**Camera-guided robotic lawn mower**

**Who and why**
- Owners of small family lawns who want the grass kept short without laying a boundary wire or setting up beacons.
- Sold under a garden brand and serviced by its dealers. It must work with the dock already on sale.

**Volume and cost**
- 30,000 a year.
- Factory cost aim: 300 € without the dock.

**Mowing**
- Lawn of 500 m², cut through every two days, in 8 hours of daylight a day.
- Cutting width at least 200 mm.
- Cutting height adjustable at least from 35 to 55 mm, in steps of 5 mm or finer.
- Climbs a 40 % slope.

**Size and power**
- At most 720 mm long, 500 mm wide (gaps between beds) and 300 mm high (under benches).
- At most 14 kg, so that one person can carry it.
- 18 V battery, 130 W rated power.

**Dock (given)**
- 24 V DC through two sprung contacts, one on each side.
- They press on bare metal 230 mm above the ground, 268 mm apart over the outside, 120 to 190 mm behind the nose.

**Safety**
- IEC 60335-2-107.
- The blades stop within 2 s when the mower is lifted or its stop control is pressed.
- It stops when its nose, or the front half of either side, touches an upright obstacle.

**Environment and service**
- Stays outdoors from spring to autumn, in sun, rain and wet clippings. IP56.
- Blades and battery can be changed with hand tools, without removing the upper covers.

**Maker**
- A contract maker of moulded household and garden appliances.
- It has no paint line and no machine that lays seals in place. Final assembly is by hand.

---

## What the lawn asks of the drives

I plan for 12 kg, or 118 N. A 40 % slope pulls back with 118 × 0.37 = 44 N. Rolling in grass, at an assumed 0.15, adds 16 N. On wheels of 110 mm radius, that is 60 × 0.11 / 2 = 3.3 Nm each. A bought 150:1 planetary gearmotor gives 4.5 Nm rated and 9 Nm peak at 35 rpm, or 0.4 m/s.

At that speed a 220 mm cut with 20 % overlap covers 0.07 m²/s. A pack of 18 V and 4 Ah holds 72 Wh, which lasts 33 minutes at 130 W and covers 140 m². The lawn therefore takes four charges. Each needs 2.2 h at 1.8 A, so the whole lawn takes about 11 of the 16 hours. A larger pack would cost more and is not needed.

## Where wheels, disc and battery go

| Choice | Taken | Alternative | Why it loses |
|---|---|---|---|
| Drive | Two rear wheels, two front casters | Four driven wheels | Two more gearmotors at 0.88 kg each, and their price, for torque the slope does not need |
| Cutter | Disc with three swinging blades | Rigid steel bar, 220 × 40 × 2 | The bar holds about 16 J at 2,300 rpm; one blade holds 0.6 J and folds back |
| Height | Knob and cam | Motor and spindle | A fourth motor, its driver and leads, for a setting changed a few times a year |
| Touch | Floating bumper band | Floating shell | The shell would need a gap of the full 14 mm stroke round the sensor head |
| Dry room | One tub with one cover | Sealed box for each unit | More seals and sealed connectors |

The disc turns 160 mm ahead of the rear axle, the caster axles trail 312 mm ahead of it, and the battery stands behind it, where its weight helps the driven wheels. The casters sweep a radius of 72 mm and clear the disc's shield by about 29 mm. Knob and keys lie in a pit under a lid, which keeps the mower low.

## Wheels that carry torque in soft plastic

The gearmotor's own bearings carry the wheel, whose middle is 38 mm outside the mount's inner face. Two flats on a 12 mm shaft drive it. Bearing directly on polypropylene over 35 mm, they would press with about 35 MPa at 9 Nm, more than it stands. A steel hexagon, 22 across flats and moulded into the rim, brings this down to about 3 MPa.

Each caster is one bent 8 mm stainless rod that serves as stem, arm and axle, which saves a fork and two joints. With the whole 118 N on one caster and a lever of 44 mm, the rod sees 118 × 44 / 50 = 104 MPa, about half the yield of soft 304. The stem can drop 14 mm, and a Hall switch signals a lift after 11 mm.

## A cutter that gives way

The 60 W motor gives 0.25 Nm at 2,300 rpm, so the tips run at 26.5 m/s. Each blade pulls on its pivot with about 13 N (2.4 g at 93 mm radius). The threads are flanged brass inserts set from above, so the flange takes any downward pull.

The cutting unit hangs by its weight on a helical cam, which falls 30 mm in 300°. Thirteen notches give steps of 2.5 mm. The unit can ride up over a stone, by 10 mm even at the top setting. It slides on one rod, in a sleeve 80 mm long over its bushes; a slot on a second rod stops it turning. A push under the far edge of the shield acts 198 mm from the first rod, so the guide locks once friction reaches 80 / (2 × 198) = 0.20.

## Feeling a wall from the front or the side

At full speed the mower carries ½ × 12 × 0.4² ≈ 1 J. The bumper has 14 mm of travel and signals after 3.7 mm. Two springs, 18 N together at rest and 69 N at the end, take about 0.5 J of it after the signal. The wheel brakes must take the rest. The rear guides sit in 45° vees, so a push on a flank also moves the band to the rear, and the same two sensors serve nose and flanks.

## Keeping jets out

Tub and cover close on a moulded rubber ring, since the maker has no machine that lays a seal in place. All seventeen screws stand outside it. A bellows closes the gap round the moving cutter. Bumper and stop button move magnets past sensors behind closed walls, so neither needs an opening.

## Materials and processes

At 30,000 a year moulds pay for themselves. With no paint line, the colour must be in the plastic.

| Pieces | Material | Process and what it asks |
|---|---|---|
| Tub, chassis cover, shield, caster wheels | PP-GF30 | Injection moulding; draft, slides for the tub's motor seats |
| Shell, roof, tail, collar, lid, front panel, knob, caps, stop button, rain plate | ASA | Injection moulding, self-coloured; gates out of sight |
| Head | PC-ABS | Injection moulding; slides for window and rail holes |
| Motor cup, bridge, disc, caster beam, mounts, hatch, clamp ring | PA6-GF30 | Injection moulding; ribs in place of thick walls |
| Bumper, rims; tyres | PP; TPE | Injection moulding; tyres over the rims |
| Cam, bumper guides | Acetal | Injection moulding |
| Windows | PC | Injection moulding |
| Main seal, bellows, key mat | EPDM | Pressed |
| Caster stems, charging rails | Stainless 304 | Bent rod; the rails get a chrome finish |
| Wheel hubs | Stainless 303 | Sawn, drilled and broached hexagon bar |
| Disc hub | Aluminium 6061-T6 | Turned |
| Blades | Stainless 420 | Stamped, hardened, ground |
| Blade screws, rain electrodes | Stainless 304, 316 | Cold headed |
| Gasket, battery pad | Foam | Die cut |
| Springs | Stainless 304; spring steel for the detent | Coiled |
| Heat sink | Aluminium 6063-T6 | Sawn from a finned extrusion |
| Circuit boards | FR4 | Etched, reflowed |

Motors, battery, camera, range sensor, display, bearings, bushes, switches and the other screws are bought.

## Boards and leads

The main board lies over the rear axle, near the motors and battery. The vision board sits behind the camera. The leads of the bump and lift sensors run in saddles along the tub's walls. The blade motor's lead has a loop for the height travel. Leads to the head rise through a sealed neck in the cover.

## Assembly and service

Casters, drives, height guide, blade motor, main board and bump boards are fitted to the open tub. Every lead is plugged into the main board before the cover closes. Battery, wheels, bumper, shell and tail follow, then head, roof, knob and lid, and last the shield, disc and blades. A dealer reaches the blades, one screw each, and the battery, behind a hatch with six screws, from below.

## Check against the brief

- **Size:** met. 650 mm long, 432 mm wide (442 mm with the bumper's side play), 262 mm high; the limits are 720, 500 and 300 mm.
- **Mass:** not shown yet. 12 kg is planned against 14 kg; the pieces' weights have to be added up.
- **Cut:** met. 220 mm wide (200 asked), 30 to 60 mm high (35 to 55 asked) in steps of 2.5 mm (5 allowed).
- **500 m² in two days:** to be tested. About 11 hours calculated, without turns and trips to the dock.
- **No wire or beacons:** to be tested. Camera and range sensor are drawn; steering by them is not shown.
- **40 % slope:** torque met, 3.3 of 4.5 Nm. Grip on wet grass to be tested: it takes a friction of 0.4 even with all the weight on the driven wheels, whose real share has to be worked out.
- **18 V, 130 W:** voltage met. The motors are rated at 110 W together; the draw is to be measured, and short peaks go higher.
- **Dock:** met. Rails at 230 mm height, 268 mm over their outside, straight from 111 to 202 mm behind the nose (120 to 190 asked).
- **Touch:** met at the nose; the sides are to be tested. The band covers the front 355 of 650 mm, but a push on a flank moves it only about 4.6 mm to the rear, and the signal comes at 3.7 mm. Whether the brakes take their half joule on wet grass is to be tested; over the last 10.3 mm that is 49 N, 0.4 of the weight. If either fails, the bumper needs more side play or stroke.
- **Blade stop in 2 s:** not met for a lift by the tail, otherwise to be tested. Braking is estimated at half a second. A single lifted caster counts only after a second, which makes 1.5 s, and a lift by the tail relies on the tilt sensor. That sensor must stay silent on a 40 % slope, so on level ground the rear wheels can hang 312 × 0.37 = 116 mm up while the blades turn. Before release the drive wheels need lift sensing of their own. Their gearmotors are screwed fast to the tub, so the wheels cannot drop as the casters do. It has to be worked out how a drive sinks once its wheel is unloaded, how far and on what springs, where its switch sits, and how the tub stays tight round a drive that moves. The model that follows does not have this yet.
- **IEC 60335-2-107, IP56:** to be tested, the first once a raised tail stops the blades.
- **Sun and rain:** to be tested. The PC-ABS head weathers less well than the ASA covers; if it fails, it must change to ASA.
- **Blade and battery change:** met. One socket screw per blade and six cross-head screws at the hatch, from below.
- **Cost:** not costed. Quotes have to be set against the 300 €. The hand-set height, two drives, bent-rod casters, small battery and unpainted covers serve it.

Still open:
- Dirty rods could bring the guide's friction to 0.20, and a push at the shield's edge would then jam it. A longer sleeve must prevent that.
- The covers give between screws, so the main seal may be squeezed there by less than the nominal 23 %. How far they bend has to be worked out.
- A strip of about 106 mm stays uncut along a wall. The buyer has yet to say whether that will do.
- The bumper does not feel a branch at head height. The camera or range sensor must catch it, which is unproven.

design.py (build123d, millimetres) builds the pieces and their assembly, and ends with product, the parts list, where each made piece names the folder of its shop programs. Its other words: bodies: what moves as one, the first standing still; joins: how the copies of a body hold; joints: a tree, each at 0 in the pose drawn; after: joints that move first; holds_by: the pair that keeps a setting, or hand, or load; lifted: off the floor for this move; stops: copies that meet at the end of a range; couples: gears, screws, belts and cables; followers: pushed along until they touch; rolls: how it runs on the floor; springs: their two ends; cables: drawn only; order: each copy with the way it comes from, and how far; show: about six seconds of the product at work; along: threaded on before the wire is fixed; yearly: how many are made in a year; spec: the ratings, loads, sizes and flows of such a product; turn: leaves its place by turning; drives: what moves each axis; tools: tool points with their payload; unit: two parts of one bought reducer or screw. Part 1 of 4:

FILE: design.py
"""Camera-guided robotic lawn mower. x across (+x is its left side), y toward the tail, z up; origin on the ground under the rear axle."""
import math
from functools import cache

from build123d import *


WALL, SHELL_WALL = 3, 3.5  # covers; the shell is thicker for its long flow path
AXLE_Z = 110
SIDES = (1, -1)

# ---- Skin. Each outline is the control polygon of a spline, from the nose round the left side to the tail.
# Shell: a row runs from the hem's lip over the crease and two guide points to the collar.
SHELL_ROWS = [
    ((0, -437, 119), (0, -436, 121), (0, -420, 141), (0, -404, 161), (0, -387, 180)),
    ((55, -437, 119), (55, -436, 121), (49, -420, 141), (44, -404, 161), (40, -387, 180)),
    ((105, -437, 119), (105, -436, 121), (95, -420, 141), (86, -404, 161), (78, -387, 180)),
    ((134, -435, 119), (134, -434, 121), (123, -418, 141), (112, -402, 161), (101, -386, 180)),
    ((155, -424, 119), (154, -423, 121), (143, -409, 142), (132, -394, 162), (119, -379, 181)),
    ((169, -399, 119), (168, -398, 121), (157, -386, 143), (144, -373, 164), (129, -359, 184)),
    ((183, -363, 119), (182, -363, 121), (170, -353, 144), (156, -343, 166), (138, -333, 188)),
    ((193, -329, 119), (192, -329, 121), (180, -322, 146), (165, -315, 169), (146, -309, 191)),
    ((193, -292, 119), (192, -292, 121), (181, -288, 147), (166, -284, 171), (145, -280, 195)),
    ((192, -238, 119), (191, -238, 121), (180, -236, 149), (164, -234, 177), (143, -232, 201)),
    ((192, -184, 119), (191, -184, 121), (180, -183, 151), (163, -182, 182), (140, -182, 207)),
    ((191, -148, 119), (190, -148, 121), (179, -144, 152), (162, -139, 185), (138, -144, 212)),
    ((200, -133, 119), (198, -136, 121), (183, -131, 153), (160, -116, 189), (137, -118, 215)),
    ((208, -126, 134), (203, -132, 136), (187, -125, 164), (158, -104, 197), (136, -100, 218)),
    ((208, -116, 171), (202, -120, 175), (185, -110, 191), (156, -89, 209), (135, -82, 220)),
    ((208, -89, 207), (201, -92, 212), (182, -85, 218), (154, -69, 221), (134, -62, 223)),
    ((208, -50, 232), (198, -52, 238), (178, -49, 241), (153, -42, 232), (133, -39, 226)),
    ((208, -4, 241), (194, -5, 247), (173, -5, 248), (151, -8, 238), (132, -12, 230)),
    ((208, 42, 235), (186, 36, 243), (167, 30, 245), (147, 20, 239), (129, 13, 233)),
    ((208, 83, 211), (177, 74, 236), (160, 63, 242), (140, 48, 240), (122, 36, 236)),
    ((208, 117, 174), (167, 110, 232), (149, 96, 240), (129, 77, 242), (108, 62, 240)),
    ((187, 146, 196), (146, 140, 234), (130, 122, 242), (112, 102, 245), (93, 84, 244)),
    ((146, 174, 214), (116, 162, 240), (103, 140, 246), (89, 115, 247), (77, 92, 246)),
    ((92, 190, 224), (80, 178, 244), (72, 150, 247), (64, 122, 248), (55, 94, 247)),
    ((45, 189, 224), (40, 178, 245), (36, 150, 248), (32, 122, 249), (28, 94, 248)),
    ((0, 189, 224), (0, 178, 245), (0, 150, 248), (0, 122, 249), (0, 94, 248)),
]
HEM_Z, ARCH_R, ARCH_X = 114, 125, 184
TAIL_SEAM = ((110, 173), (190, 220))  # two points (y, z) of the slanted seam between shell and tail

# Roof: a row runs from its edge over the shoulder to the rim of the panel recess.
ROOF_ROWS = [
    ((0, -385, 245), (0, -379, 253), (0, -359, 254.5)),
    ((35, -385, 245), (32, -379, 253), (22, -359, 254)),
    ((68, -385, 245), (60, -378, 252), (42, -359, 253.5)),
    ((91, -385, 245), (79, -376, 251), (56, -359, 252.5)),
    ((104, -375, 244), (88, -367, 250), (65, -352, 252)),
    ((111, -356, 242), (93, -351, 249), (67, -340, 251.5)),
    ((121, -330, 239), (97, -326, 249), (67, -321, 251.5)),
    ((130, -305, 237), (99, -303, 249), (67, -300, 251.5)),
    ((128, -276, 237), (99, -276, 249), (67, -274, 251.5)),
    ((126, -230, 237), (98, -230, 249), (67, -230, 251.5)),
    ((124, -180, 237), (97, -180, 249), (66, -180, 251.5)),
    ((123, -142, 237), (96, -142, 249), (66, -142, 251.5)),
    ((122, -116, 237), (95, -116, 249), (66, -116, 251.5)),
    ((122, -98, 237), (95, -98, 249), (66, -98, 251.5)),
    ((121, -80, 237), (94, -80, 249), (66, -80, 251.5)),
    ((121, -60, 237), (94, -60, 249), (65, -60, 251.5)),
    ((120, -38, 237), (93, -38, 249), (65, -38, 251.5)),
    ((119, -12, 238), (92, -13, 249), (65, -14, 251.5)),
    ((118, 12, 239), (91, 10, 249), (65, 9, 251.5)),
    ((113, 33, 241), (88, 30, 250), (65, 30, 251.5)),
    ((100, 58, 245), (82, 51, 251), (65, 47, 252)),
    ((87, 78, 248), (75, 69, 252), (63, 59, 252.5)),
    ((73, 85, 249), (65, 75, 253), (55, 64, 253)),
    ((53, 86, 249), (48, 77, 253), (42, 64, 253.5)),
    ((27, 86, 249), (24, 77, 254), (21, 64, 254)),
    ((0, 86, 249), (0, 77, 254), (0, 64, 254)),
]
ROOF_LIP, ROOF_LAND, RECESS_Z = 2, 5, 244
# Head: its wall stands under the roof's edge; the face leans forward.
HEAD_Z, HEAD_INSET, HEAD_SEAL, FACE_LEAN = 188, 1.5, 2.25, 15
SEAL_LIP, LIP_GAP, STRIP_H = 1, 0.3, 4  # the wall's lip ahead of the roof's seal, the gap over it, and the seal's free height
HEAD_LEAN = [FACE_LEAN] * 4 + [11, 5, 3] + [1.5] * 19  # degrees, row by row
COLLAR_RISE = [13] * 4 + [13, 11, 9, 8, 7, 6, 5, 5, 5, 5, 5, 4, 4, 3, 2, 2, 1, 1, 0, 0, 0, 0]
COLLAR_DEPTH = 4.3
GATE_PAD, GATE_PAD_Z = (7, 2.8), SHELL_ROWS[0][4][2] - COLLAR_DEPTH - 0.2  # under the collar's front edge, in a window of the shell's ledge

# Bumper: outlines at its foot and under the shell's hem.
BUMPER_FOOT = [(0, -460), (60, -460), (112, -460), (141, -459), (166, -445), (184, -419), (201, -382), (216, -345), (216, -310), (216, -260), (216, -180), (216, -90), (216, -20), (100, 0), (0, 0)]
BUMPER_TOP = [(0, -435), (55, -435), (105, -435), (133, -433), (153, -422), (167, -398), (181, -363), (191, -329), (191, -295), (190, -250), (190, -180), (190, -90), (190, -30), (90, -25), (0, -25)]
BUMPER_Z, BUMPER_CREASE_Z, BUMPER_TOP_Z = 48, 83, 112
BUMPER_END, BUMPER_NOTCH = -105, -128

# Tail: outlines at its foot, ridge, waist and under the shell.
TAIL_ROWS = [
    [(0, 20, 66), (100, 20, 66), (208, 20, 66), (208, 70, 66), (203, 124, 66), (178, 151, 66), (138, 171, 66), (90, 180, 66), (45, 180, 66), (0, 180, 66)],
    [(0, 20, 113), (100, 20, 113), (211, 20, 113), (211, 70, 113), (207, 126, 113), (184, 156, 113), (144, 178, 113), (93, 189, 113), (45, 189, 113), (0, 189, 113)],
    [(0, 20, 140), (100, 20, 140), (210, 20, 140), (210, 70, 140), (205, 121, 141), (181, 150, 143), (141, 172, 145), (91, 181, 147), (45, 181, 147), (0, 181, 147)],
    [(0, 20, 162), (100, 20, 162), (209, 20, 162), (209, 70, 162), (203, 115, 162), (176, 140, 167), (136, 160, 173), (88, 168, 178), (45, 168, 178), (0, 168, 178)],
    [(0, 20, 230), (100, 20, 230), (214, 20, 230), (214, 70, 230), (213, 122, 230), (196, 153, 230), (150, 180, 230), (93, 195, 230), (45, 194, 230), (0, 194, 230)],
]
TAIL_Z = 75

# ---- Screws for plastics: clearance hole, pilot hole and boss, for sizes 3.9 and 2.9
BIG_CLEAR, BIG_PILOT, BIG_BOSS = 4.4, 3.2, 8.5
SMALL_CLEAR, SMALL_PILOT, SMALL_BOSS = 3.3, 2.4, 6.5
DRAFT, SHUT_OFF = 1, 3.5  # degrees; edges along which a mould's halves shut on each other lean further
ROOT = 1.5  # radius of the inside corners between walls
GATE_RELIEF = 0.6  # depth of the pockets that take the gates' vestiges under display window and rain plate, either way round
DOWEL_D, DOWEL_PLAY, DOWEL_SLOT = 5, 0.1, 1.2  # one dowel of each pair lies in a slot

# ---- Drive wheels
WHEEL_R, TYRE_R, RIM_R, RIM_WALL = 110, 99, 92.5, 3.5
TYRE_X, TYRE_W, LUGS = 180, 38, 20  # the tyre's middle; lugs in each of two staggered rows
WEB_X, HUB_X, CAP_X, CAP_R = 186, 151, 206, 88.6
GROOVE_L, GROOVE_W = 79, 7
SHAFT_D, SHAFT_FLATS, HUB_FLATS = 12, 10, 22  # gearmotor output and the hexagon on it
GEARMOTOR_D, GEARMOTOR_L, GEARMOTOR_PILOT, GEARMOTOR_PCD, GEAR_RATIO = 42, 115, 25, 35, 150
MOUNT_X, MOUNT_T, MOUNT_SPAN, MOUNT_BORE = 142, 4, 54, 48

# ---- Casters
CASTER_X, CASTER_Y, TRAIL, CASTER_R, CASTER_W = 128, -337, 25, 45, 50
ROD_D, ROD_BEND, ARM_OFFSET, ARM_Z, STEM_TOP, CASTER_DROP = 8, 10, 36, 97, 161, 14
STEM_PIN_D, STEM_PIN_L = 2.5, 14  # the cross pin that ends the drop
CASTER_SCREWS, CASTER_SCREW_R, CASTER_SEAT = 5, 22, 15
BUSH_BORE, BUSH_D, BUSH_L, BUSH_FLANGE = 8.2, 12, 10, 2
BUSH_SEAT = BUSH_D - 0.05  # pressing closes the bore by 0.04, which leaves 0.16 of play on the rod
LIFT_Z, LIFT_HOLES = STEM_TOP + 2, [(-7, 14), (7, 14)]  # the switch over the stem lets go after a drop of 11
LIFT_ENTRY, ENTRY_D = (107.5, -303, 140), 11  # where its lead enters the tub; the plug, 9 across its corners, passes the hole

# ---- Chassis
CHASSIS_WALL, FLOOR_Z, SUMP_Z, NOSE_FLOOR_Z, RIM_Z, COVER_Z = 4, 85, 74, 124, 170, 186
TUB_PLAN = [(130, 125), (130, -250), (108, -285), (108, -352)]
TUB_FLOOR = [(-400, NOSE_FLOOR_Z), (-264, NOSE_FLOOR_Z), (-250, FLOOR_Z), (-40, FLOOR_Z), (-35, SUMP_Z), (35, SUMP_Z), (40, FLOOR_Z), (200, FLOOR_Z)]
TUB_CORNER, FLANGE_W, SEAL_OFFSET, SEAL_DEPTH = 18, 8, 2.5, 2
TUB_ROOT, TUB_BEND = CHASSIS_WALL / 2, 3  # inside radii where its walls meet, and at the steps of its floor
COVER_SCREWS = [(141, 100), (141, 45), (141, -45), (141, -135), (141, -225), (119, -305), (55, -363), (86, 136)]
COVER_DOWEL, HEAD_DOWEL = (141, -90), (108, -88)  # beside the height knob, whose bore they keep over the cam
NECK_W, NECK_L, NECK_Y, NECK_TOP, NECK_RIM = 184, 106, -113, 197, 2.2
HEAD_SCREWS = [(82, -280), (109, -135), (95, -25), (44, -182), (28, -44)]  # the last two pairs hold the neck gasket's long runs down
BEAM_Z, BEAM_SCREWS, TOWER_TOP = 112.5, [(70, -335), (80, -284)], 136
BEAM_PLAN = [(122, -414), (156, -384), (176, -320), (176, -194), (146, -194), (140, -270)]
SHELL_POSTS = [(100, -400, 140), (150, -172, RIM_Z + CHASSIS_WALL), (108, 141, 216)]  # where the shell's bosses stand
TAIL_SCREWS, TAIL_SEAT_Y = [(40, 159), (70, 93)], 146
BATTERY, BAY_Y, BATTERY_PLAY = (98, 41, 72), 84, 0.75
HATCH_X, HATCH_Y, HATCH_T, HATCH_RIM = 65, 34.5, 3.6, 10  # its screws from the middle, its plate, and the depth of its rim and ribs
HATCH_SCREWS = [(HATCH_X, BAY_Y), (HATCH_X / 2, BAY_Y - HATCH_Y), (HATCH_X / 2, BAY_Y + HATCH_Y)]
BATTERY_PAD = (42, 30, 3, 3)  # width, length, corner, thickness
GASKET, GASKET_T = [(NECK_W + 20, NECK_L + 20, 20), (NECK_W + 6, NECK_L + 6, 13)], 3
MUD_Y, MUD_X = -121, 168  # walls ahead of the wheels
RAIN_SOCKET, DRAIN_AT = (-70, 108), (37, 10)
VENT_AT, VENT_Z = (70, 108), COVER_Z + 6  # on a boss under the shell's rear deck, above the water that runs over the cover
SADDLES, SADDLE_Z, NOTCHES = (-205, -160, -110), 153, [(110, 4.8), (119, 4.2)]  # wall ribs that hold the leads: x and width of each notch

# ---- Bumper, tail and shell details
BUMPER_WALL, BUMPER_TRAVEL, BUMPER_SWAY = 4, 14, 5  # it floats: to the rear, and to either side
BUMPER_GUIDES, BUMP_MAGNET = [(56, -394), (163, -212)], (35, -335)
STUD_D, STUD_FLANGE, STUD_T, STUD_SOCKET, STUD_Z = 9, 26, 2.5, 2.5, BUMPER_TOP_Z - BUMPER_WALL - 0.1  # the four guides
BUMP_SPRING_X, BUMP_SPRING_Y, BUMP_SPRING_L, BUMP_SPRING_Z, BUMP_SPRING_D = 15, -408, 40, 107, 10
BUMPER_OFFER = 6  # it goes on this far forward, with its springs free, and is pushed back for its guides
BUMP_MAGNET_TOP, BUMP_OFFSET = NOSE_FLOOR_Z - 0.8, 1.5  # the switch sees 50 mT at rest, and under 15 from a stroke of 3.7
COMB_RIBS, COMB_PITCH, COMB_W, COMB_GAP_Z, COMB_TOP_Z = 9, 24, 240, 62, 78
GRIP_W, GRIP_H, GRIP_Z, STEP_W, STEP_Z, STEP_Y = 114, 30, 166, 176, 101, 176
RAIN_AT, RAIN_PITCH, RAIN_DISH, RAIN_Z = (-102, 112), 15, (14, 30), 239

# ---- Cutting unit, drawn at its highest setting
DISC_Y, CUT_R, CUT_Z, CUT_TRAVEL, FLOAT = -160, 110, 60, 30, 10
BLADES, PIVOT_R, BLADE_L, BLADE_W, BLADE_T, BLADE_BEVEL = 3, 84, 35, 18, 0.6, 15
INSERT_HOLE, INSERT_L = 5.7, 8  # for an M4 insert of 6.3 over its knurl
DISC_R, HUB_D, HUB_Z, HUB_H, HUB_PCD, SPINDLE_D = 95, 30, 68, 12, 21, 8
CUP_Z, CUP_TOP, CUP_R, CUP_EAR, MOTOR_D, MOTOR_L, MOTOR_PCD = 86, 172, 37, 26, 58, 62, 44
MOTOR_Z = CUP_Z + WALL
WELL_R, WELL_TOP, CLAMP_R, CLAMP_GAP = 54, 116, 66, 2
GUIDE_X, GUIDE_Y, GUIDE_Z, GUIDE_L = 77, -136, 94, 140
ROD_SLOT = 1.6  # the right rod's top lies in a slot, so that the rods' pitch may stray by half of this
SLEEVE_Z = (138, 214)  # the cup's sleeve, with a bush at each end; it is long, so that a push under the shield's edge lifts the unit
SLEEVE_RIBS, SLEEVE_RIB_H = [((10, 31.5), (0, 6.5)), ((27, -18.5), (3.5, -5.5))], 15  # the ends of each rib that carries it: from the spindle, and from the rod
CAM_Y, CAM_Z, CAM_R, CAM_TURN, SETTINGS, NOSE_Z = -88, 123, 29, 300, 13, 158
DETENT_R, DETENT_DEPTH, BALL_D, DETENT_Z, DETENT_SPRING_L = 22, 1, 6, 106, 12.8
BRIDGE_Z, BRIDGE_W, BRIDGE_LEG, LEG_Z, BRIDGE_EDGE = 187, NECK_W - 4, (76, -100), 104, 19
KNOB_D, KNOB_STEM, KNOB_SEAT_Z, KNOB_TOP, KNOB_KEY = 60, 14, 196, 244, 8
KNOB_GLAND = 5  # depth of its O-ring's seat; the knob may stand 1.5 higher or lower in it
KNOB_STOP = 90 + (360 - CAM_TURN) / 2  # where the knob's rib meets the lug in the pit

# ---- Head
FACE_Y, FACE_Z = ROOF_ROWS[0][0][1] + HEAD_INSET, ROOF_ROWS[0][0][2] - HEAD_SEAL  # the top edge of the face
WINDOW_W, WINDOW_H, WINDOW_Z = 88, 46, 217
LENS_X, TOF_EYES = 16, [(-7, 9), (-22, 6)]
SLOTS, SLOT_PITCH, SLOT_H, SLOT_Z, SLOT_X = 6, 5.6, 2.6, 202, (57, 94, 88)  # x: inner end, outer end at the bottom and at the top
RAIL_D, RAIL_X, RAIL_Z, RAIL_BEND = 4, 132, 230, 4
RAIL_LEGS = [(-353, 96), (-254, 114)]  # y of each leg, x of the rib that it is bolted to
RAIL_STUBS = (8, 12)  # how far each leg passes its rib
RAIL_PAD, RAIL_SEAM = (115, 13, 227.5), (0.8, 0.5)  # length, height and middle of the pad round each rail; width and depth of its seam
CROWN_Z, CROWN_R, SEAM_Y, SEAM_GAP, PANEL_WALL = 254.5, 730, -251, 1.4, 2
LID_CORNER = 10
LID_END, LID_FALL, LID_OPEN, HINGE_Y, HINGE_Z, HINGE_X = 50, 0.65, 80, -269, 246.5, 55.5
HINGE_D, CLIP_X, CLIP_W, CLIP_MOUTH = 5, 49, 6.6, 4.5
PANEL_SCREW, FOOT_Z, CATCH_AT, CATCH_Z = (25, -244.5), 232, (0, 4), 245  # the front panel's foot and the lid's magnet
DISPLAY_W, DISPLAY_L, DISPLAY_Y, SILL_Z = 78, 47, -195, 248.5
PIT_W, PIT_Y, PIT_Z, PLINTH_Z = 120, (-279, 47, 61.5), 220, 243  # the pit under the lid, which narrows round the stop button
SWITCH_AT, SWITCH_HOLE = (0, -31, 236), (19.2, 13)  # the main switch on its pedestal
ROOF_SCREWS = [(52, -335, RECESS_Z), (53, -195, PIT_Z), (52, 20, PIT_Z)]
ROOF_POST = BIG_BOSS + 0.5
ROOF_RIBS, ROOF_RIB_Z = (-320, *range(-275, 26, 50)), 231  # they carry the screws' pull out to the seal
KEYS, KEY_PITCH, KEY_Y, KEY_HOLE = 4, 16, -152, 13
STOP_W, STOP_L, STOP_Y, STOP_TOP = 72, 40, 38, 262
STOP_Z, STOP_PIVOT_Y, STOP_TURN, STOP_ARM_X, STOP_PIN_D, STOP_SCREW_X = 234, -12, 7, 30, 6, 41  # it rocks on two pins, and sinks by 6
STOP_PIN_END = STOP_SCREW_X - 3.6
STOP_MAGNET, STOP_MAGNET_Z, STOP_SPRING_Z = (42, -64), PIT_Z + 1, 231  # each switch sees 45 mT at rest, and under 15 from 3.8 degrees

# ---- Boards: width, length, place of the underside, screw holes
BOARD_T = 1.6
MAIN_BOARD, MAIN_Z, MAIN_HOLES = (200, 106), 146, [(x, y) for x in (-94, 0, 94) for y in (-47, 47) if (x, y) != (0, -47)]
VISION_BOARD, VISION_AT, VISION_HOLES = (84, 90), (0, -278, 198), [(x, y) for x in (-37, 37) for y in (-40, 40)]
PANEL_BOARD, PANEL_AT, PANEL_HOLES = (76, 36), (0, KEY_Y, 228.9), [(x, y) for x in (-33, 33) for y in (-13, 13)]
HALL_BOARD, HALL_HOLES, HALL_SENSOR, HALL_PLUG = (38, 18), [(-15, 0), (15, 0)], (0, -5.5), (0, 4.5)
BUMP_BOARDS = [Pos(s * BUMP_MAGNET[0], BUMP_MAGNET[1] - BUMP_OFFSET - HALL_SENSOR[1], NOSE_FLOOR_Z + CHASSIS_WALL) for s in SIDES]
STOP_BOARDS = [Pos(s * (STOP_MAGNET[0] - HALL_SENSOR[1]), STOP_MAGNET[1], PIT_Z - WALL - 1.8) * Rot(0, 0, s * 90) * Rot(180, 0, 0) for s in SIDES]
MAIN_PLUGS = {
    "battery": (22, 46), "left wheel": (56, 46), "right wheel": (-56, 46), "blade": (44, -46), "charger": (93, 3), "rain": (-26, 46), "switch": (-13, 46),
    "bump left": (93, -16), "lift left": (93, -30), "bump right": (-93, -16), "lift right": (-93, -30),
    "stop left": (93, 24), "stop right": (-93, 24), "vision": (-44, -46), "panel": (-62, -46),
}
VISION_PLUGS = {"main": (-18, 39), "camera": (16, -37), "tof": (-16, -37), "antenna": (36, 22)}
PANEL_PLUGS = {"main": (-12, 13), "display": (0, -13)}
SOC_W, SOC_H, SINK_W, SINK_H = 17, 1.4, 34, 13


def tan(degrees):
    return math.tan(math.radians(degrees))


def polar(r, degrees):
    return r * math.cos(math.radians(degrees)), r * math.sin(math.radians(degrees))


def flipped(p):
    return Vector(-p.X, p.Y, p.Z)


def outline(points):
    """The closed, symmetric cubic spline of a control polygon."""
    ends = [[Vector(0, (2 * a.Y + b.Y) / 3, (2 * a.Z + b.Z) / 3), (a * 2 + b) / 3] for a, b in (points[:2], points[:-3:-1])]
    poles = [*ends[0], *points[1:-1], *ends[1][::-1]]
    knots = [0] * 3 + list(range(len(points))) + [len(points) - 1] * 3
    return Wire([Edge.make_bspline(poles, knots, 3), Edge.make_bspline([flipped(p) for p in poles[::-1]], knots, 3)])


def hull(*runs):
    """The solid lofted through outlines. Each run is one smooth band, creased against the next; flat first and last outlines are capped."""
    bands = [runs[0], *([a[-1], *b] for a, b in zip(runs, runs[1:]))]
    faces = [f for band in bands if len(band) > 1 for f in Shell.make_loft([outline(r) for r in band], ruled=len(band) == 2).faces()]
    if runs[0][0] is not runs[-1][-1]:
        faces += [Face(outline(r)) for r in (runs[0][0], runs[-1][-1])]
    return Solid(Shell(faces))


def faceted(*rings):
    """The solid with a straight band from each outline to the next."""
    return hull(*([r] for r in rings))


def ways(ring):
    """The direction of an outline at each of its points."""
    around = [flipped(ring[1]), *ring, flipped(ring[-2])]
    return [((b - p).normalized() + (p - a).normalized()).normalized() for a, p, b in zip(around, ring, around[2:])]


def inset(ring, by, up=0.0):
    """An outline moved inward in plan, and up."""
    return [p + Vector(-w.Y, w.X, 0).normalized() * by + Vector(0, 0, up) for p, w in zip(ring, ways(ring))]


def level(ring, z, draft=0.0):
    """An outline carried to the height z, growing outward by the draft."""
    return [Vector(p.X, p.Y, z) - Vector(-w.Y, w.X, 0).normalized() * abs(p.Z - z) * tan(draft) for p, w in zip(ring, ways(ring))]


def behind(rings, depth):
    """The outlines of a surface, moved behind it by depth, mitred at the creases."""
    moved = []
    for j, ring in enumerate(rings):
        moved.append([])
        for i, (p, w) in enumerate(zip(ring, ways(ring))):
            normals = [(rings[k + 1][i] - rings[k][i]).cross(w).normalized() for k in (max(j - 1, 0), min(j, len(rings) - 2))]
            moved[-1].append(p + (normals[0] + normals[1]) * (depth / (1 + normals[0].dot(normals[1]))))
    return moved


def column(rows, k):
    return [Vector(row[k]) for row in rows]


def blend(rings, t):
    """The outline at t of the Bezier surface that these outlines control."""
    while len(rings) > 1:
        rings = [[p + (q - p) * t for p, q in zip(a, b)] for a, b in zip(rings, rings[1:])]
    return rings[0]


def cove(before, corner, after, r=ROOT):
    """Four outlines that round the crease at an outline, between its neighbours."""
    start, end = ([p + (q - p).normalized() * r for p, q in zip(corner, side)] for side in (before, after))
    return [blend([start, corner, end], t / 3) for t in range(4)]


def across(profile, reach=300):
    """A side profile (y, z), drawn right across the mower."""
    return Solid.extrude(Plane.YZ.offset(-reach) * profile, (2 * reach, 0, 0))


COLLAR_LINE = column(SHELL_ROWS, 4)
ROOF_EDGE = column(ROOF_ROWS, 0)


def shell_surface(depth=0.0):
    """The shell's outlines, depth behind its face: skirt, lip, and five over the shoulder."""
    lip = column(SHELL_ROWS, 0)
    shoulder = [blend([column(SHELL_ROWS, k) for k in range(1, 5)], t / 4) for t in range(5)]
    return behind([inset(lip, -0.8, -30), lip, *shoulder], depth)


def seam_z(y):
    (y0, z0), (y1, z1) = TAIL_SEAM
    return z0 + (y - y0) * (z1 - z0) / (y1 - y0)


def under_hem(more=0.0):
    """All that lies below the shell's hem, wheel arches and tail seam."""
    with BuildSketch() as side:
        Polygon((-600, -50), (300, -50), (300, seam_z(300) + more), (60, seam_z(60) + more), (0, HEM_Z + more), (-600, HEM_Z + more), align=None)
    arches = [Solid.make_cylinder(ARCH_R + more, 300 - ARCH_X, Plane((s * ARCH_X, 0, AXLE_Z), x_dir=(0, 0, -1), z_dir=(s, 0, 0))) for s in SIDES]
    return across(side.face()).fuse(*arches)


def head_wall(heights, depth=0.0):
    """The head's outline at the given heights, depth behind its face."""
    top = inset(ROOF_EDGE, HEAD_INSET + depth, -HEAD_SEAL)
    return [Vector(p.X, p.Y, z) + Vector(-w.Y, w.X, 0).normalized() * (p.Z - z) * tan(lean) for p, w, z, lean in zip(top, ways(ROOF_EDGE), heights, HEAD_LEAN)]


def head_at(z, depth=0.0):
    return head_wall([z] * len(ROOF_EDGE), depth)


def collar_rings():
    """The collar's outer and inner edge, on its face."""
    return inset(COLLAR_LINE, 0.5), head_wall([p.Z + rise for p, rise in zip(COLLAR_LINE, COLLAR_RISE)], -0.5)


def rim_line():
    return column(ROOF_ROWS, 2)


def roof_surface(depth=0.0):
    """Five outlines from the roof's lip to the rim of its recess."""
    lip, guide, rim = inset(ROOF_EDGE, 0.3, ROOF_LIP), column(ROOF_ROWS, 1), rim_line()
    return behind([blend([lip, guide, guide, rim], t / 4) for t in range(5)], depth)


def bumper_body(depth=0.0, top=BUMPER_TOP_Z, foot=BUMPER_Z):
    low = [Vector(x, y, BUMPER_Z) for x, y in BUMPER_FOOT]
    rings = behind([low, inset(low, 1.2, BUMPER_CREASE_Z - BUMPER_Z), [Vector(x, y, BUMPER_TOP_Z) for x, y in BUMPER_TOP]], depth)
    reach = lambda a, b, z: [p + (q - p) * ((z - p.Z) / (q.Z - p.Z)) for p, q in zip(a, b)]
    return faceted(reach(rings[0], rings[1], foot), rings[1], reach(rings[1], rings[2], top))


def tail_body(depth=0.0):
    foot, ridge, flank, waist, top = behind([[Vector(p) for p in row] for row in TAIL_ROWS], depth)
    return hull([level(foot, 66 - depth), ridge], [flank, waist], [level(top, 230 + depth)])


def tail_foot(y):
    """The height of the tail's lower edge."""
    return TAIL_Z + 1 - 4 * (y - 90) / 210


def tail_profile(less=0.0, drop=0.0):
    """The tail seen from the side: under the seam and behind the wheel arch, and down to drop below its foot."""
    with BuildSketch() as side:
        Polygon(*((y, tail_foot(y) + less - drop) for y in (90, 300)), (300, seam_z(300) - 0.7 - less), (90, seam_z(90) - 0.7 - less), align=None)
        with Locations((0, AXLE_Z)):
            Circle(ARCH_R + 1 + less, mode=Mode.SUBTRACT)
    return across(side.faces().sort_by(SortBy.AREA)[-1])


# ---- Moulded features. Each has its size at z0 and tapers toward z1.
CUT, GLUE_GAP = Mode.SUBTRACT, 0.05


def both(points):
    """The points on the left side and their mirror images."""
    return [(s * p[0], *p[1:]) for p in points for s in SIDES]


def cone(d, z0, z1, draft=0.6):
    return Solid.make_cone(d / 2, d / 2 - abs(z1 - z0) * tan(draft), abs(z1 - z0), Plane((0, 0, z0), x_dir=(1, 0, 0), z_dir=(0, 0, z1 - z0)))


def pin(d, z0, z1):
    return Solid.make_cylinder(d / 2, abs(z1 - z0), Plane((0, 0, min(z0, z1))))


def pilot(d, z0, z1):
    """A screw's pilot hole, with a lead-in at its mouth z0."""
    way = math.copysign(1, z1 - z0)
    return turned([(0, z0 - way), (d / 2 + 0.5, z0 - way), (d / 2 + 0.5, z0), (d / 2, z0 + way * 0.5), (d / 2 - abs(z1 - z0) * tan(0.5), z1), (0, z1)])


def drafted(face, z0, z1, draft=DRAFT):
    """A plan, extruded from z0 to z1 with draft."""
    solid = Solid.extrude_taper(face if face.normal_at().Z > 0 else -face, (0, 0, abs(z1 - z0)), draft)
    return Pos(0, 0, z0) * (solid if solid.center().Z * (z1 - z0) > 0 else solid.mirror(Plane.XY))


def plan(points, r=0.0):
    face = Face(Wire.make_polygon([Vector(*p) for p in points]))
    return face.fillet_2d(r, face.vertices()) if r else face


def oblong(w, l, r):
    return plan([(-w / 2, -l / 2), (w / 2, -l / 2), (w / 2, l / 2), (-w / 2, l / 2)], r)


def pad(w, l, r, z0, z1, draft=DRAFT):
    return drafted(oblong(w, l, r), z0, z1, draft)


def slab(w, l, r, z0, z1):
    return Solid.extrude(Pos(0, 0, z0) * oblong(w, l, r), (0, 0, z1 - z0))


def rib(a, b, z0, z1, t=2.2):
    """A rib from a to b in plan."""
    return Pos((a[0] + b[0]) / 2, (a[1] + b[1]) / 2) * Rot(0, 0, math.degrees(math.atan2(b[1] - a[1], b[0] - a[0]))) * pad(math.dist(a, b), t, 0, z0, z1, 0.6)


def turned(profile):
    """A profile (r, z), revolved about z."""
    return Solid.revolve(Plane.XZ * plan(profile), 360, Axis.Z)


def round_corners(sketch, r, *corners):
    """Rounds the named corners of the sketch in hand."""
    for corner in corners:
        fillet(sketch.vertices().sort_by_distance(corner)[0], r)


def face_at(shape, point):
    """The face of a shape on which a point lies."""
    return min(shape.faces(), key=lambda face: face.distance_to(point))


def edges_at(shape, *points):
    """The edge of a shape that lies nearest to each point."""
    return [shape.edges().sort_by_distance(point)[0] for point in points]


def eased(solid, r, end=0):
    """A solid with the edges of its lowest (0) or highest (-1) face rounded."""
    return solid.solid().fillet(r, solid.faces().sort_by(Axis.Z)[end].edges())


def ring(bore, outer, height):
    return turned([(bore / 2, 0), (outer / 2, 0), (outer / 2, height), (bore / 2, height)])


def whole(half):
    return [*half, *((-x, y) for x, y in half[::-1])]


def grown(face, by):
    return Face(face.outer_wire().offset_2d(by, kind=Kind.INTERSECTION)) if by else face


def place(solid, spots, mode=Mode.ADD):
    """Adds a feature to the part in hand, or cuts it, at each spot."""
    with Locations(*spots):
        add(solid, mode=mode)


def boss(spots, z0, z1, size, floor=None):
    """Screw bosses from z0 to z1, cored from their tips to the floor."""
    outer, inner = {"big": (BIG_BOSS, BIG_PILOT), "small": (SMALL_BOSS, SMALL_PILOT)}[size]
    place(cone(outer + 2 * abs(z1 - z0) * tan(0.6), z0 - math.copysign(0.5, z1 - z0), z1), spots)
    place(pilot(inner, z1, z0 if floor is None else floor), spots, CUT)


def post(spots, under, top, d, hole, depth):
    """Tall posts on a floor whose underside is at `under`: cored from below, with a blind hole in the top."""
    foot = d + 2 * (top - under) * tan(1.5)
    place(cone(foot, under + 0.5, top, 1.5), spots)
    place(cone(foot - 4.6, under - 1, top - depth - 2.5, 1.5), spots, CUT)
    place(pilot(hole, top, top - depth), spots, CUT)


def dowel(z0, z1):
    """A locating pin with a chamfered tip, on a face at z0."""
    return turned([(0, z0 - 0.5), (DOWEL_D / 2, z0 - 0.5), (DOWEL_D / 2, z1 - 1), (DOWEL_D / 2 - 0.8, z1), (0, z1)])


def long_cone(d, z0, z1, draft=0.6, slot=DOWEL_SLOT):
    """A cone drawn out along x into a slot."""
    top = d - 2 * abs(z1 - z0) * tan(draft)
    return Solid.make_loft([Pos(0, 0, z) * oblong(w + slot, w, w / 2 - 0.2).outer_wire() for w, z in ((d, z0), (top, z1))], ruled=True)


def dowel_holes(at, z0, z1, more=0.0):
    """A round on the left and a slot on the right, for a pair of dowels; grown by more."""
    d = DOWEL_D + DOWEL_PLAY + 2 * more
    return [Pos(*at) * cone(d + 0.1, z0, z1), Pos(-at[0], at[1]) * long_cone(d + 0.1, z0, z1)]


def pillar(spots, z0, z1, seat=WALL):
    """Hollow pillars from the open end z0 to z1, where a 3.9 screw passes through their floor."""
    way, wide = math.copysign(1, z1 - z0), 2 * abs(z1 - z0) * tan(DRAFT)
    place(cone(14 + wide, z0 + way * 0.5, z1, DRAFT), spots)
    place(cone(9.5 + wide, z0 - way, z1 - way * seat, DRAFT), spots, CUT)
    place(pin(BIG_CLEAR, z1 - way * (seat + 1), z1 + way), spots, CUT)


def flatted(d, over_flats, z0, z1):
    """A round with two flats."""
    return pin(d, z0, z1) & slab(over_flats, d + 2, 0, z0 - 1, z1 + 1)


def key_stub(size, z0, z1):
    """A drafted square, clocked by one cut corner."""
    h = size / 2
    return drafted(plan([(-h, -h), (h, -h), (h, h - 2), (h - 2, h), (-h, h)], 0.8), z0, z1, 0.6)


def hexagon(flats, z0, z1):
    return Solid.extrude(Pos(0, 0, z0) * plan([polar(flats / math.sqrt(3), 60 * k) for k in range(6)]), (0, 0, z1 - z0))


def side_plane(s, x=0.0):
    """On the axle, looking out of the left (1) or right (-1) side; its x points to the tail."""
    return Plane((s * x, 0, AXLE_Z), x_dir=(0, 1, 0), z_dir=(s, 0, 0))


REAR = Plane((0, 0, 0), x_dir=(-1, 0, 0), z_dir=(0, 1, 0))  # looking out of the tail; its y is up
FRONT = Plane.XZ
FACE = Plane((0, FACE_Y + (FACE_Z - WINDOW_Z) * tan(FACE_LEAN), WINDOW_Z), x_dir=(-1, 0, 0), z_dir=(0, *polar(1, FACE_LEAN)))  # looking into the head
COVER_HOLES = [*both(COVER_SCREWS), (0, COVER_SCREWS[-1][1])]  # one more in the middle of the rear rim
MOUNT_HOLES = [(a * MOUNT_SPAN / 2, b * MOUNT_SPAN / 2) for a in SIDES for b in SIDES]
GEARMOTOR_HOLES = [polar(GEARMOTOR_PCD / 2, 90 * k) for k in range(4)]
MOTOR_HOLES = [polar(MOTOR_PCD / 2, 30 + 60 * k) for k in range(6)]
HUB_HOLES = [polar(HUB_PCD / 2, 60 + 120 * k) for k in range(3)]
CLAMP_HOLES = [polar(CLAMP_R, a) for a in (50, 130, 210, 270, 330)]
CASTER_HOLES = [polar(CASTER_SCREW_R, 360 / CASTER_SCREWS * k) for k in range(CASTER_SCREWS)]
PIVOTS = [polar(PIVOT_R, 360 / BLADES * k) for k in range(BLADES)]
ELECTRODES = [(RAIN_AT[0], RAIN_AT[1] + s * RAIN_PITCH / 2) for s in SIDES]
KEY_SPOTS = [(KEY_PITCH * (k - (KEYS - 1) / 2), 0) for k in range(KEYS)]
CAMERA_HOLES = [(-LENS_X + s * 12, s * 12) for s in SIDES]  # in the face's plane
TOF_HOLES = [(15, s * 12) for s in SIDES]


def hall_holes(spot):
    return [tuple((spot * Pos(*h)).position)[:2] for h in HALL_HOLES]


# ---- Covers
def shell_ledge():
    """Outlines of the step that the collar lies on: its top (outer, inner) and its underside (inner, outer)."""
    outer, inner = collar_rings()
    top = [inset(COLLAR_LINE, 0.15, -COLLAR_DEPTH - 0.15), inset(blend([outer, inner], 0.45), 0, -COLLAR_DEPTH - 0.05)]
    return [*top, inset(top[1], 0.05, -2.2), inset(top[0], -0.2, -2.4)]


@cache
def make_shell():
    out, inner, ledge = shell_surface(), shell_surface(SHELL_WALL), shell_ledge()
    with BuildPart() as part:
        add(hull(out[:2], [out[2]], out[3:], *([r] for r in ledge), inner[-2:1:-1], [inner[1]], [inner[0]], [out[0]]))
        add(under_hem(), mode=CUT)
        for x, y, z in SHELL_POSTS:
            for s in SIDES:
                roof = min(p.Z for p, _ in part.part.find_intersection_points(Axis((s * x, y, 0), (0, 0, 1))))
                stub = Pos(s * x, y) * cone(BIG_BOSS + 0.8, z + 40, z)
                add(stub & shell_room(WALL / 2))
                place(pilot(BIG_PILOT, z, roof - 0.5), [(s * x, y)], CUT)
        add(Pos(*RAIN_AT) * pad(RAIN_DISH[0] + 4.6, RAIN_DISH[1] + 4.6, 9, RAIN_Z + 12, RAIN_Z - WALL) & shell_room(WALL / 2))
        place(pad(RAIN_DISH[0] + 0.4, RAIN_DISH[1] + 0.4, 7, RAIN_Z + 12, RAIN_Z), [RAIN_AT], CUT)
        place(pin(3.2, RAIN_Z - 4, RAIN_Z + 1), ELECTRODES, CUT)
        place(pad(2.8, 3.6, 0, RAIN_Z + 0.1, RAIN_Z - GATE_RELIEF), [(RAIN_AT[0] + s * (RAIN_DISH[0] / 2 - 1.6), RAIN_AT[1]) for s in SIDES], CUT)
        width, length = GATE_PAD[0] + 2, GATE_PAD[1] + 1
        place(slab(width, length, 0, GATE_PAD_Z - 4, GATE_PAD_Z + 5), [(0, COLLAR_LINE[0].Y + 0.25 + length / 2)], CUT)
    return part.part


@cache
def shell_room(depth):
    """All that lies under the shell, up to depth behind its face."""
    rings = shell_surface(depth)
    return hull([level(rings[0], 20)], [rings[0]], [rings[1]], [rings[2]], rings[3:], [level(inset(rings[-1], 4), 170)])


@cache
def make_collar():
    outer, inner = collar_rings()
    with BuildPart() as part:
        add(faceted(outer, inner, inset(inner, -0.1, -COLLAR_DEPTH), inset(outer, -0.1, -COLLAR_DEPTH), outer))
        place(pad(*GATE_PAD, 0, GATE_PAD_Z + 3.2, GATE_PAD_Z), [(0, outer[0].Y + GATE_PAD[1] / 2)])
    return part.part

@cache
def make_bumper():
    nose, under = BUMPER_FOOT[0][1], BUMPER_TOP_Z - BUMPER_WALL
    with BuildPart() as part:
        add(bumper_body())
        add(bumper_body(BUMPER_WALL, under, BUMPER_Z - 5), mode=CUT)
        add(bumper_ends(), mode=CUT)
        # The deck keeps a flange, a shelf for springs and magnets, and a tab on each side
        opening = [(84, -322), (84, -368), (167, -368), (178, -326), (178, -242), (147, -238), (147, -198), (178, -192), (178, -100)]
        add(drafted(plan(whole(opening[::-1]), 5), BUMPER_TOP_Z + 1, under - 1), mode=CUT)
        place(pin(16, under - 1, BUMPER_TOP_Z + 1), both([SHELL_POSTS[0][:2]]), CUT)
        # Comb
        add(across(plan([(nose + 2.5, COMB_GAP_Z - 1), (nose + 5.3, COMB_GAP_Z - 1), (nose + 5.7, BUMPER_CREASE_Z + 2), (nose + 2.5, BUMPER_CREASE_Z - 1)]), COMB_W / 2 + 1))
        recess = across(plan([(nose - 5, 40), (nose + 12, 40), (nose + 12, COMB_GAP_Z), (nose + 3.2, COMB_GAP_Z), (nose + 2.8, COMB_TOP_Z + 5), (nose - 5, COMB_TOP_Z + 5)]))
        add(recess & comb_opening(), mode=CUT)
        blade = across(plan([(nose + 1.9, BUMPER_Z), (nose + 23, BUMPER_Z), (nose + 25, under + 1), (nose + 3, BUMPER_CREASE_Z), (nose + 1.4, COMB_TOP_Z + 1)]))
        place(blade & pad(3, 1000, 0, BUMPER_TOP_Z, BUMPER_Z - 1, 0.6), [(COMB_PITCH * (k - (COMB_RIBS - 1) / 2), 0) for k in range(COMB_RIBS)])
        cheek = across(plan([(nose + 3.2, BUMPER_Z), (nose + 23, BUMPER_Z), (nose + 25, under - 1), (nose + 3.6, BUMPER_CREASE_Z)]))
        place(cheek & pad(3, 1000, 0, BUMPER_TOP_Z, BUMPER_Z - 1, 0.6), both([(COMB_W / 2 + 1.2, 0)]))
        # Windows round the guides: the rear pair seat in a vee at each end of the stroke, and a push on a flank rides the bumper up the vees
        front, rear = BUMPER_GUIDES
        side, root = STUD_D / 2 + BUMPER_SWAY, STUD_D / 2 + 1
        apex, end = root * math.sqrt(2) - 1, -BUMPER_TRAVEL
        vee = plan([(side, end - apex + side), (side, apex - side), (0, apex), (-side, apex - side), (-side, end - apex + side), (0, end - apex)], root)
        place(Solid.extrude(Pos(0, 0, under - 1) * vee, (0, 0, BUMPER_WALL + 2)), both([rear]), CUT)
        place(slab(2 * side, STUD_D + BUMPER_TRAVEL + 3, root, under - 1, BUMPER_TOP_Z + 1), both([(front[0], front[1] - BUMPER_TRAVEL / 2)]), CUT)
        # Spring troughs, which widen behind the seat so that the springs can sway, and magnet bosses
        seat, wide, bed = BUMP_SPRING_D / 2 + 0.5, BUMP_SPRING_D / 2 + 3.7 + BUMPER_SWAY, BUMP_SPRING_Z - BUMP_SPRING_D / 2 - 0.1
        trough = plan(whole([(seat, -0.1), (seat, 7), (wide, BUMP_SPRING_L - BUMPER_TRAVEL - 7), (wide, BUMP_SPRING_L + BUMPER_OFFER + 4.5)]), 0.5)
        place(drafted(grown(trough, 2.4), under + 1, bed - 2.5), both([(BUMP_SPRING_X, BUMP_SPRING_Y)]))
        place(drafted(trough, BUMPER_TOP_Z + 1, bed), both([(BUMP_SPRING_X, BUMP_SPRING_Y)]), CUT)
        place(cone(10, under + 1, BUMP_MAGNET_TOP), both([BUMP_MAGNET]))
        place(cone(5.4, under - 1, BUMP_MAGNET_TOP - 5), both([BUMP_MAGNET]), CUT)
        crush_ribs = [Pos(*polar(3.35, 120 * k)) * pin(1, BUMP_MAGNET_TOP - 4, NOSE_FLOOR_Z + 1) for k in range(3)]  # grip the magnet; the tub's floor keeps it in
        place(pin(6.2, BUMP_MAGNET_TOP - 3, NOSE_FLOOR_Z).cut(*crush_ribs), both([BUMP_MAGNET]), CUT)
    return part.part


STUD_TOP = BEAM_Z + STUD_SOCKET - STUD_Z


@cache
def make_bumper_guide():
    """The bumper's deck slides on its flange at z = 0."""
    with BuildPart() as part:
        with BuildSketch(Plane.XZ):
            Polygon((BIG_CLEAR / 2, -STUD_T), (STUD_FLANGE / 2, -STUD_T), (STUD_FLANGE / 2 - 0.1, -0.5), (STUD_FLANGE / 2 - 0.6, 0), (STUD_D / 2, 0), (STUD_D / 2, STUD_TOP - 0.8),
                    (STUD_D / 2 - 0.8, STUD_TOP), (BIG_CLEAR / 2 - 0.1, STUD_TOP), align=None)
        revolve(axis=Axis.Z)
    return part.part


def bumper_ends(more=0.0, foot=40):
    """Where the bumper stops short of the wheels."""
    end, notch, step = BUMPER_END - more, BUMPER_NOTCH - more, BUMPER_CREASE_Z + 1 - more
    lean = tan(SHUT_OFF)
    side = [(end - (foot - BUMPER_Z) * lean, foot), (20, foot), (20, 200), (notch - (200 - step) * lean, 200), (notch, step), (end - (step - BUMPER_Z) * lean, step)]
    return across(plan(side, 3 if foot < BUMPER_Z else 0))


def comb_opening(more=0.0):
    side = [(COMB_W / 2 + more + (COMB_GAP_Z - z) * tan(SHUT_OFF), z) for z in (20, COMB_TOP_Z + more)]
    return Solid.extrude(FRONT.offset(420) * plan(whole(side), 8), (0, -120, 0))


def tail_pockets(more=0.0):
    """The grip and the step under it, grown by more."""
    pockets = ((GRIP_Z, GRIP_W + 3, GRIP_H + 3, TAIL_SEAT_Y + WALL), (STEP_Z - 25, STEP_W, 50, STEP_Y))
    return [REAR * Pos(0, z) * eased(pad(w + 2 * more, h + 2 * more, 6 + more, 200, floor - more, 2.5), ROOT + more) for z, w, h, floor in pockets]


@cache
def make_tail():
    wells = [REAR * Pos(*p) for p in both(TAIL_SCREWS[1:])]
    with BuildPart() as part:
        add(tail_body())
        add(tail_body(WALL).cut(*tail_pockets(WALL)), mode=CUT)
        add(tail_pockets(), mode=CUT)
        add(tail_profile(), mode=Mode.INTERSECT)
        for z in (STEP_Z + WALL, GRIP_Z + GRIP_H / 2 + WALL):  # the roofs of step and grip run into the skin with a radius inside
            skin = max(p.Y for p, _ in tail_body(WALL).find_intersection_points(Axis((GRIP_W / 4, 0, z), (0, 1, 0))))
            fillet(edges_at(part, (GRIP_W / 4, skin, z)), ROOT)
        add([REAR * rib((x, 104), (x, 160), 195, 128, 2.4) & tail_body(WALL / 2) & tail_profile(3) for x, _ in both([(112, 0), (150, 0), (176, 0)])])
        place(cone(15.2, STEP_Y - 1, TAIL_SEAT_Y), wells)
        place(cone(10, STEP_Y + 1, TAIL_SEAT_Y + WALL), wells, CUT)
        place(pin(BIG_CLEAR, TAIL_SEAT_Y - 1, TAIL_SEAT_Y + WALL + 1), [REAR * Pos(*p) for p in both(TAIL_SCREWS)], CUT)
    return part.part


# ---- Head
def head_openings():
    """What passes through the head's wall: the sensor window, and the rail holes of the left and the right side."""
    window = FRONT * Pos(0, WINDOW_Z) * pad(WINDOW_W + 1.2, WINDOW_H + 0.8, 1, -FACE_Y + 4, -FACE_Y - 22, 0.6)
    rails = [[Plane((0, y, RAIL_Z), z_dir=(s, 0, 0)) * cone(RAIL_D + 0.8, 140, x - 1, 0.3) for y, x in RAIL_LEGS] for s in SIDES]
    return window, *rails


def neck_opening(z0, z1, more=0.0):
    """The hole in the head's floor that the cover's neck rises through, grown by more."""
    return Pos(0, NECK_Y) * pad(NECK_W + 6.3 + 2 * more, NECK_L + 6.3 + 2 * more, 13 + more, z0, z1)


@cache
def make_head():
    floor, top = HEAD_Z + WALL, head_wall([p.Z - LIP_GAP for p in ROOF_EDGE])
    rebate = [inset(ROOF_EDGE, HEAD_INSET + by, -down) for by, down in ((SEAL_LIP - 0.05, LIP_GAP), (SEAL_LIP, HEAD_SEAL), (WALL, HEAD_SEAL))]
    (front, _), (back, _) = RAIL_LEGS
    room = faceted(head_at(HEAD_Z + 1, WALL / 2), head_at(RAIL_Z + 6, WALL / 2))
    root = cove(rebate[-1], head_at(floor, WALL), head_at(floor, 2 * WALL))
    with BuildPart() as part:
        add(hull(*([r] for r in (head_at(HEAD_Z), top, *rebate, root[0])), root[1:]))
        # A seam runs round the pad of each charging rail
        (length, height, middle), (width, depth) = RAIL_PAD, RAIL_SEAM
        seam = slab(length, height, 3, 90, RAIL_X + 5) - slab(length - 2 * width, height - 2 * width, 3 - width, 89, RAIL_X + 6)
        seams = [Plane((0, (front + back) / 2, middle), x_dir=(0, 1, 0), z_dir=(s, 0, 0)) * seam for s in SIDES]
        add(Compound(seams) - faceted(head_at(floor, depth), head_at(RAIL_Z + 6, depth)), mode=CUT)
        # A fin fills each charging rail; ribs inside take its nuts
        for s in SIDES:
            fin = Pos(s * (RAIL_X - RAIL_D / 2 - 20), (front + back) / 2) * slab(40, back - front - RAIL_D - 0.2, 2.5, RAIL_Z - 1, RAIL_Z + 2)
            add(fin - faceted(head_at(RAIL_Z - 5, WALL / 2), head_at(RAIL_Z + 4, WALL / 2)))
            for y, x in RAIL_LEGS:
                add(rib((s * (x + 1.2), y - 4.5), (s * (x + 1.2), y + 4.5), floor - 0.5, RAIL_Z + 5, 3.2))
                add([rib((s * (x + 1.3), y + v), (s * (x + 25), y + v), floor - 0.8, RAIL_Z + 3, 2.8) & room for v in (-4, 4)])
            # Two cheeks keep the ring terminal from turning with its nut
            y, x = RAIL_LEGS[1]
            add([rib((s * (x + 1), y + v), (s * (x - 5.5), y + v), floor - 0.7, RAIL_Z - 5, 2.4) for v in (-2.95, 2.95)])
        window, left, right = head_openings()
        add([window, *left, *right], mode=CUT)
        # The louvres are blind, so the head stays sealed
        inner, low, high = SLOT_X
        slots, behind_slots = [], faceted(head_at(floor, 1.6), head_at(FACE_Z - 8, 1.6))
        for k in range(SLOTS):
            z, outer = SLOT_Z + k * SLOT_PITCH, low + (high - low) * k / (SLOTS - 1)
            slots += [FRONT * Pos(s * (inner + outer) / 2, z) * pad(outer - inner, SLOT_H + 0.2, 1.2, -FACE_Y, -FACE_Y - 30, 0.6) for s in SIDES]
        add(Compound(slots) - behind_slots, mode=CUT)
        # Floor: neck with a rim that stiffens it over the gasket, screws, sockets for the dowels, posts and the pit's drain
        add(neck_opening(floor - 0.5, NECK_TOP, NECK_RIM))
        add(neck_opening(NECK_TOP + 1, HEAD_Z - 1), mode=CUT)
        place(pin(BIG_CLEAR, HEAD_Z - 1, floor + 1), both(HEAD_SCREWS), CUT)
        add(dowel_holes(HEAD_DOWEL, floor - 0.5, HEAD_Z + 7, 2))
        add(dowel_holes(HEAD_DOWEL, HEAD_Z - 1, HEAD_Z + 5), mode=CUT)
        for x, y, z in ROOF_SCREWS:
            post(both([(x, y)]), HEAD_Z, z - WALL, ROOF_POST, BIG_PILOT, 13)
        boss([(VISION_AT[0] + x, VISION_AT[1] + y) for x, y in VISION_HOLES], floor, VISION_AT[2], "small", VISION_AT[2] - 8.5)
        place(cone(15.4, floor - 0.5, PIT_Z - WALL), [DRAIN_AT])
        place(cone(12.6, PIT_Z - WALL + 0.3, PIT_Z - WALL - 1.55, DRAFT), [DRAIN_AT], CUT)  # seat of an O-ring 8 x 2
        place(cone(7.6, HEAD_Z - 1, PIT_Z), [DRAIN_AT], CUT)
    return part.part


def pit(more=0.0):
    """The pit under the lid, with its plinths for display, keys and main switch, grown by more."""
    (front, step, back), bay = PIT_Y, STOP_W / 2 + 2.5
    hollow = drafted(grown(plan(whole([(PIT_W / 2, front), (PIT_W / 2, step), (bay, step), (bay, back)]), 6), more), RECESS_Z + (-0.5 if more else 4), PIT_Z - more)
    plinths = [Pos(0, y) * pad(w - 2 * more, l - 2 * more, 7 - more, PIT_Z - 4, z - more) for w, l, y, z in ((89, 102, -178, PLINTH_Z), (35, 27, *SWITCH_AT[1:]))]
    return eased(hollow.cut(*(eased(plinth, ROOT + WALL - more, -1) for plinth in plinths)), ROOT + more)


def roof_room(skirt):
    """All that lies under the roof, up to the inside of its wall, and out to the skirt."""
    rim = inset(rim_line(), -WALL / 2, -WALL / 2)
    return hull([level(skirt, 150)], [skirt], [inset(ROOF_EDGE, 1.5, 0.3)], [*roof_surface(1)[1:4], rim], [level(rim, RECESS_Z - WALL / 2)])


@cache
def make_roof():
    out, inner, rim = roof_surface(), roof_surface(WALL), rim_line()
    land = inset(ROOF_EDGE, ROOF_LAND)
    under = [land, *([Vector(p.X, p.Y, max(p.Z, q.Z + 0.2 * k)) for p, q in zip(ring, land)] for k, ring in enumerate(inner[1:4], 1)), inset(rim, -WALL, -WALL - 0.1)]
    foot = level(inset(rim, -WALL + 0.4), RECESS_Z - WALL)
    root = cove(foot, under[-1], under[-2])
    with BuildPart() as part:
        add(hull([foot, root[0]], root[1:], under[-2::-1], [ROOF_EDGE], [out[0]], out[1:], [level(inset(rim, 0.3), RECESS_Z)]))
        add(pit(WALL))
        fillet(face_at(part.part, (0, ROOF_RIBS[0], RECESS_Z - WALL)).inner_wires()[0].edges(), ROOT)
        ribs = []
        for y in ROOF_RIBS:
            tip = min(ROOF_EDGE, key=lambda p: abs(p.Y - y)).X - 8
            spans = [(s * (PIT_W / 2 + 1.5), s * tip) for s in SIDES] if y > PIT_Y[0] else [(-tip, tip)]
            ribs += [rib((a, y), (b, y), CROWN_Z, ROOF_RIB_Z, 1.9) for a, b in spans]
        add(Compound(ribs) & roof_room(inset(ROOF_EDGE, -5, 0.3)))
        add(pit(), mode=CUT)
        # Under the panels: screws, lid catch, knob bush and stop, display, keys, main switch and board bosses
        boss(both([PANEL_SCREW]), PIT_Z, FOOT_Z, "big", PIT_Z + 1.2)
        post([CATCH_AT], PIT_Z - WALL, CATCH_Z - 0.6, 9.6, 6.2, 3)
        ends = {r: KNOB_STOP - 90 - math.degrees(math.asin(1.42 / r)) for r in (20.3, 23.7)}
        lug = plan([polar(r, 90 + side * end) for (r, end), way in zip(ends.items(), SIDES) for side in (way, 0, -way)])
        place(drafted(lug, PIT_Z - 0.5, PIT_Z + 8, 0.6), [(0, CAM_Y)])
        place(pin(7, PIT_Z - WALL - 1, PIT_Z + 1), [DRAIN_AT], CUT)
        # Two sockets locate it on the head's posts: a round one and a slot
        near, far = (spot[:2] for spot in ROOF_SCREWS[1:])
        under = PIT_Z - WALL
        place(cone(ROOF_POST + 4.4, under + 0.5, under - 2.5), [near])
        place(cone(ROOF_POST + 0.26, under - 3, under, 1.5), [near], CUT)
        place(Rot(0, 0, 90) * long_cone(ROOF_POST + 4.4, under + 0.5, under - 2.5), [far])
        place(Rot(0, 0, 90) * long_cone(ROOF_POST + 0.26, under - 3, under, 1.5), [far], CUT)
        for x, y, z in ROOF_SCREWS:
            place(pin(BIG_CLEAR, z - WALL - 1, z + 1), both([(x, y)]), CUT)
        gland = PIT_Z - KNOB_GLAND
        place(cone(KNOB_STEM + 8, PIT_Z - 1, gland - 2.5), [(0, CAM_Y)])
        place(turned([(0, gland - 3), (KNOB_STEM / 2 + 0.25, gland - 3), (KNOB_STEM / 2 + 0.25, gland), (KNOB_STEM / 2 + 1.6, gland), (KNOB_STEM / 2 + 1.66, PIT_Z + 1), (0, PIT_Z + 1)]), [(0, CAM_Y)], CUT)
        place(pad(1.6, 8, 0, PIT_Z - 0.5, PIT_Z + 1), [(0, CAM_Y + KNOB_D / 2 + 6)])  # the knob's index
        place(slab(64, 34, 2, PLINTH_Z - WALL - 1, PLINTH_Z + 1), [(0, DISPLAY_Y - 3)], CUT)
        place(pin(KEY_HOLE, PLINTH_Z - WALL - 1, PLINTH_Z + 1), [(x, KEY_Y) for x, _ in KEY_SPOTS], CUT)
        boss([(x, PANEL_AT[1] + y) for x, y in PANEL_HOLES], PLINTH_Z - WALL, PANEL_AT[2] + BOARD_T, "small", PLINTH_Z - WALL + 0.5)
        place(slab(*SWITCH_HOLE, 0, SWITCH_AT[2] - WALL - 1, SWITCH_AT[2] + 1), [SWITCH_AT[:2]], CUT)
        # Stop button: saddles and screw bosses for its pins, a seat for its spring, and two narrow stops that stand clear of the dirt
        crest, screws = STOP_Z + STOP_PIN_D / 2 + 0.1, both([(STOP_SCREW_X, STOP_PIVOT_Y)])
        place(pad(3.6, STOP_PIN_D + 6, 0, PIT_Z - 0.5, crest, 0.6), both([(STOP_PIN_END - 1.6, STOP_PIVOT_Y)]))
        boss(screws, PIT_Z, crest, "big", PIT_Z + 1.2)
        with BuildSketch(Plane.YZ, mode=Mode.PRIVATE) as saddle:
            with Locations((STOP_PIVOT_Y, STOP_Z + 3)):
                SlotCenterToCenter(6, STOP_PIN_D + 0.25, rotation=90)
        add(Solid.extrude(Plane.YZ.offset(-STOP_PIN_END - 0.3) * saddle.sketch_local.face(), (2 * STOP_PIN_END + 0.6, 0, 0)) & slab(200, 10, 0, PIT_Z, crest + 1).moved(Pos(0, STOP_PIVOT_Y)), mode=CUT)
        place(turned([(0, PIT_Z - 1), (8, PIT_Z - 1), (7.7, STOP_SPRING_Z), (4.7, STOP_SPRING_Z), (4.3, STOP_SPRING_Z + 5), (0, STOP_SPRING_Z + 5)]), [(0, STOP_Y)])
        place(turned([(0, PIT_Z - 4), (5.5, PIT_Z - 4), (5.2, STOP_SPRING_Z - 2.5), (2.3, STOP_SPRING_Z - 2.5), (2.1, STOP_SPRING_Z + 2.5), (0, STOP_SPRING_Z + 2.5)]), [(0, STOP_Y)], CUT)
        place(pad(5, 3, 0, PIT_Z - 0.5, STOP_Z - (STOP_Y + 1.4 - STOP_PIVOT_Y) * tan(STOP_TURN), 0.6), both([(STOP_W / 2 - 2, STOP_Y)]))
        for spot in STOP_BOARDS:
            place(cone(SMALL_BOSS, PIT_Z - 0.5, spot.position.Z + 10), hall_holes(spot))
            boss(hall_holes(spot), PIT_Z - WALL, spot.position.Z, "small", spot.position.Z + 8.5)
    return part.part


def hinge_bores():
    return [Plane((0, HINGE_Y, HINGE_Z), z_dir=(s, 0, 0)) * pin(HINGE_D + 0.25, CLIP_X - CLIP_W / 2 - 1, 150) for s in SIDES]
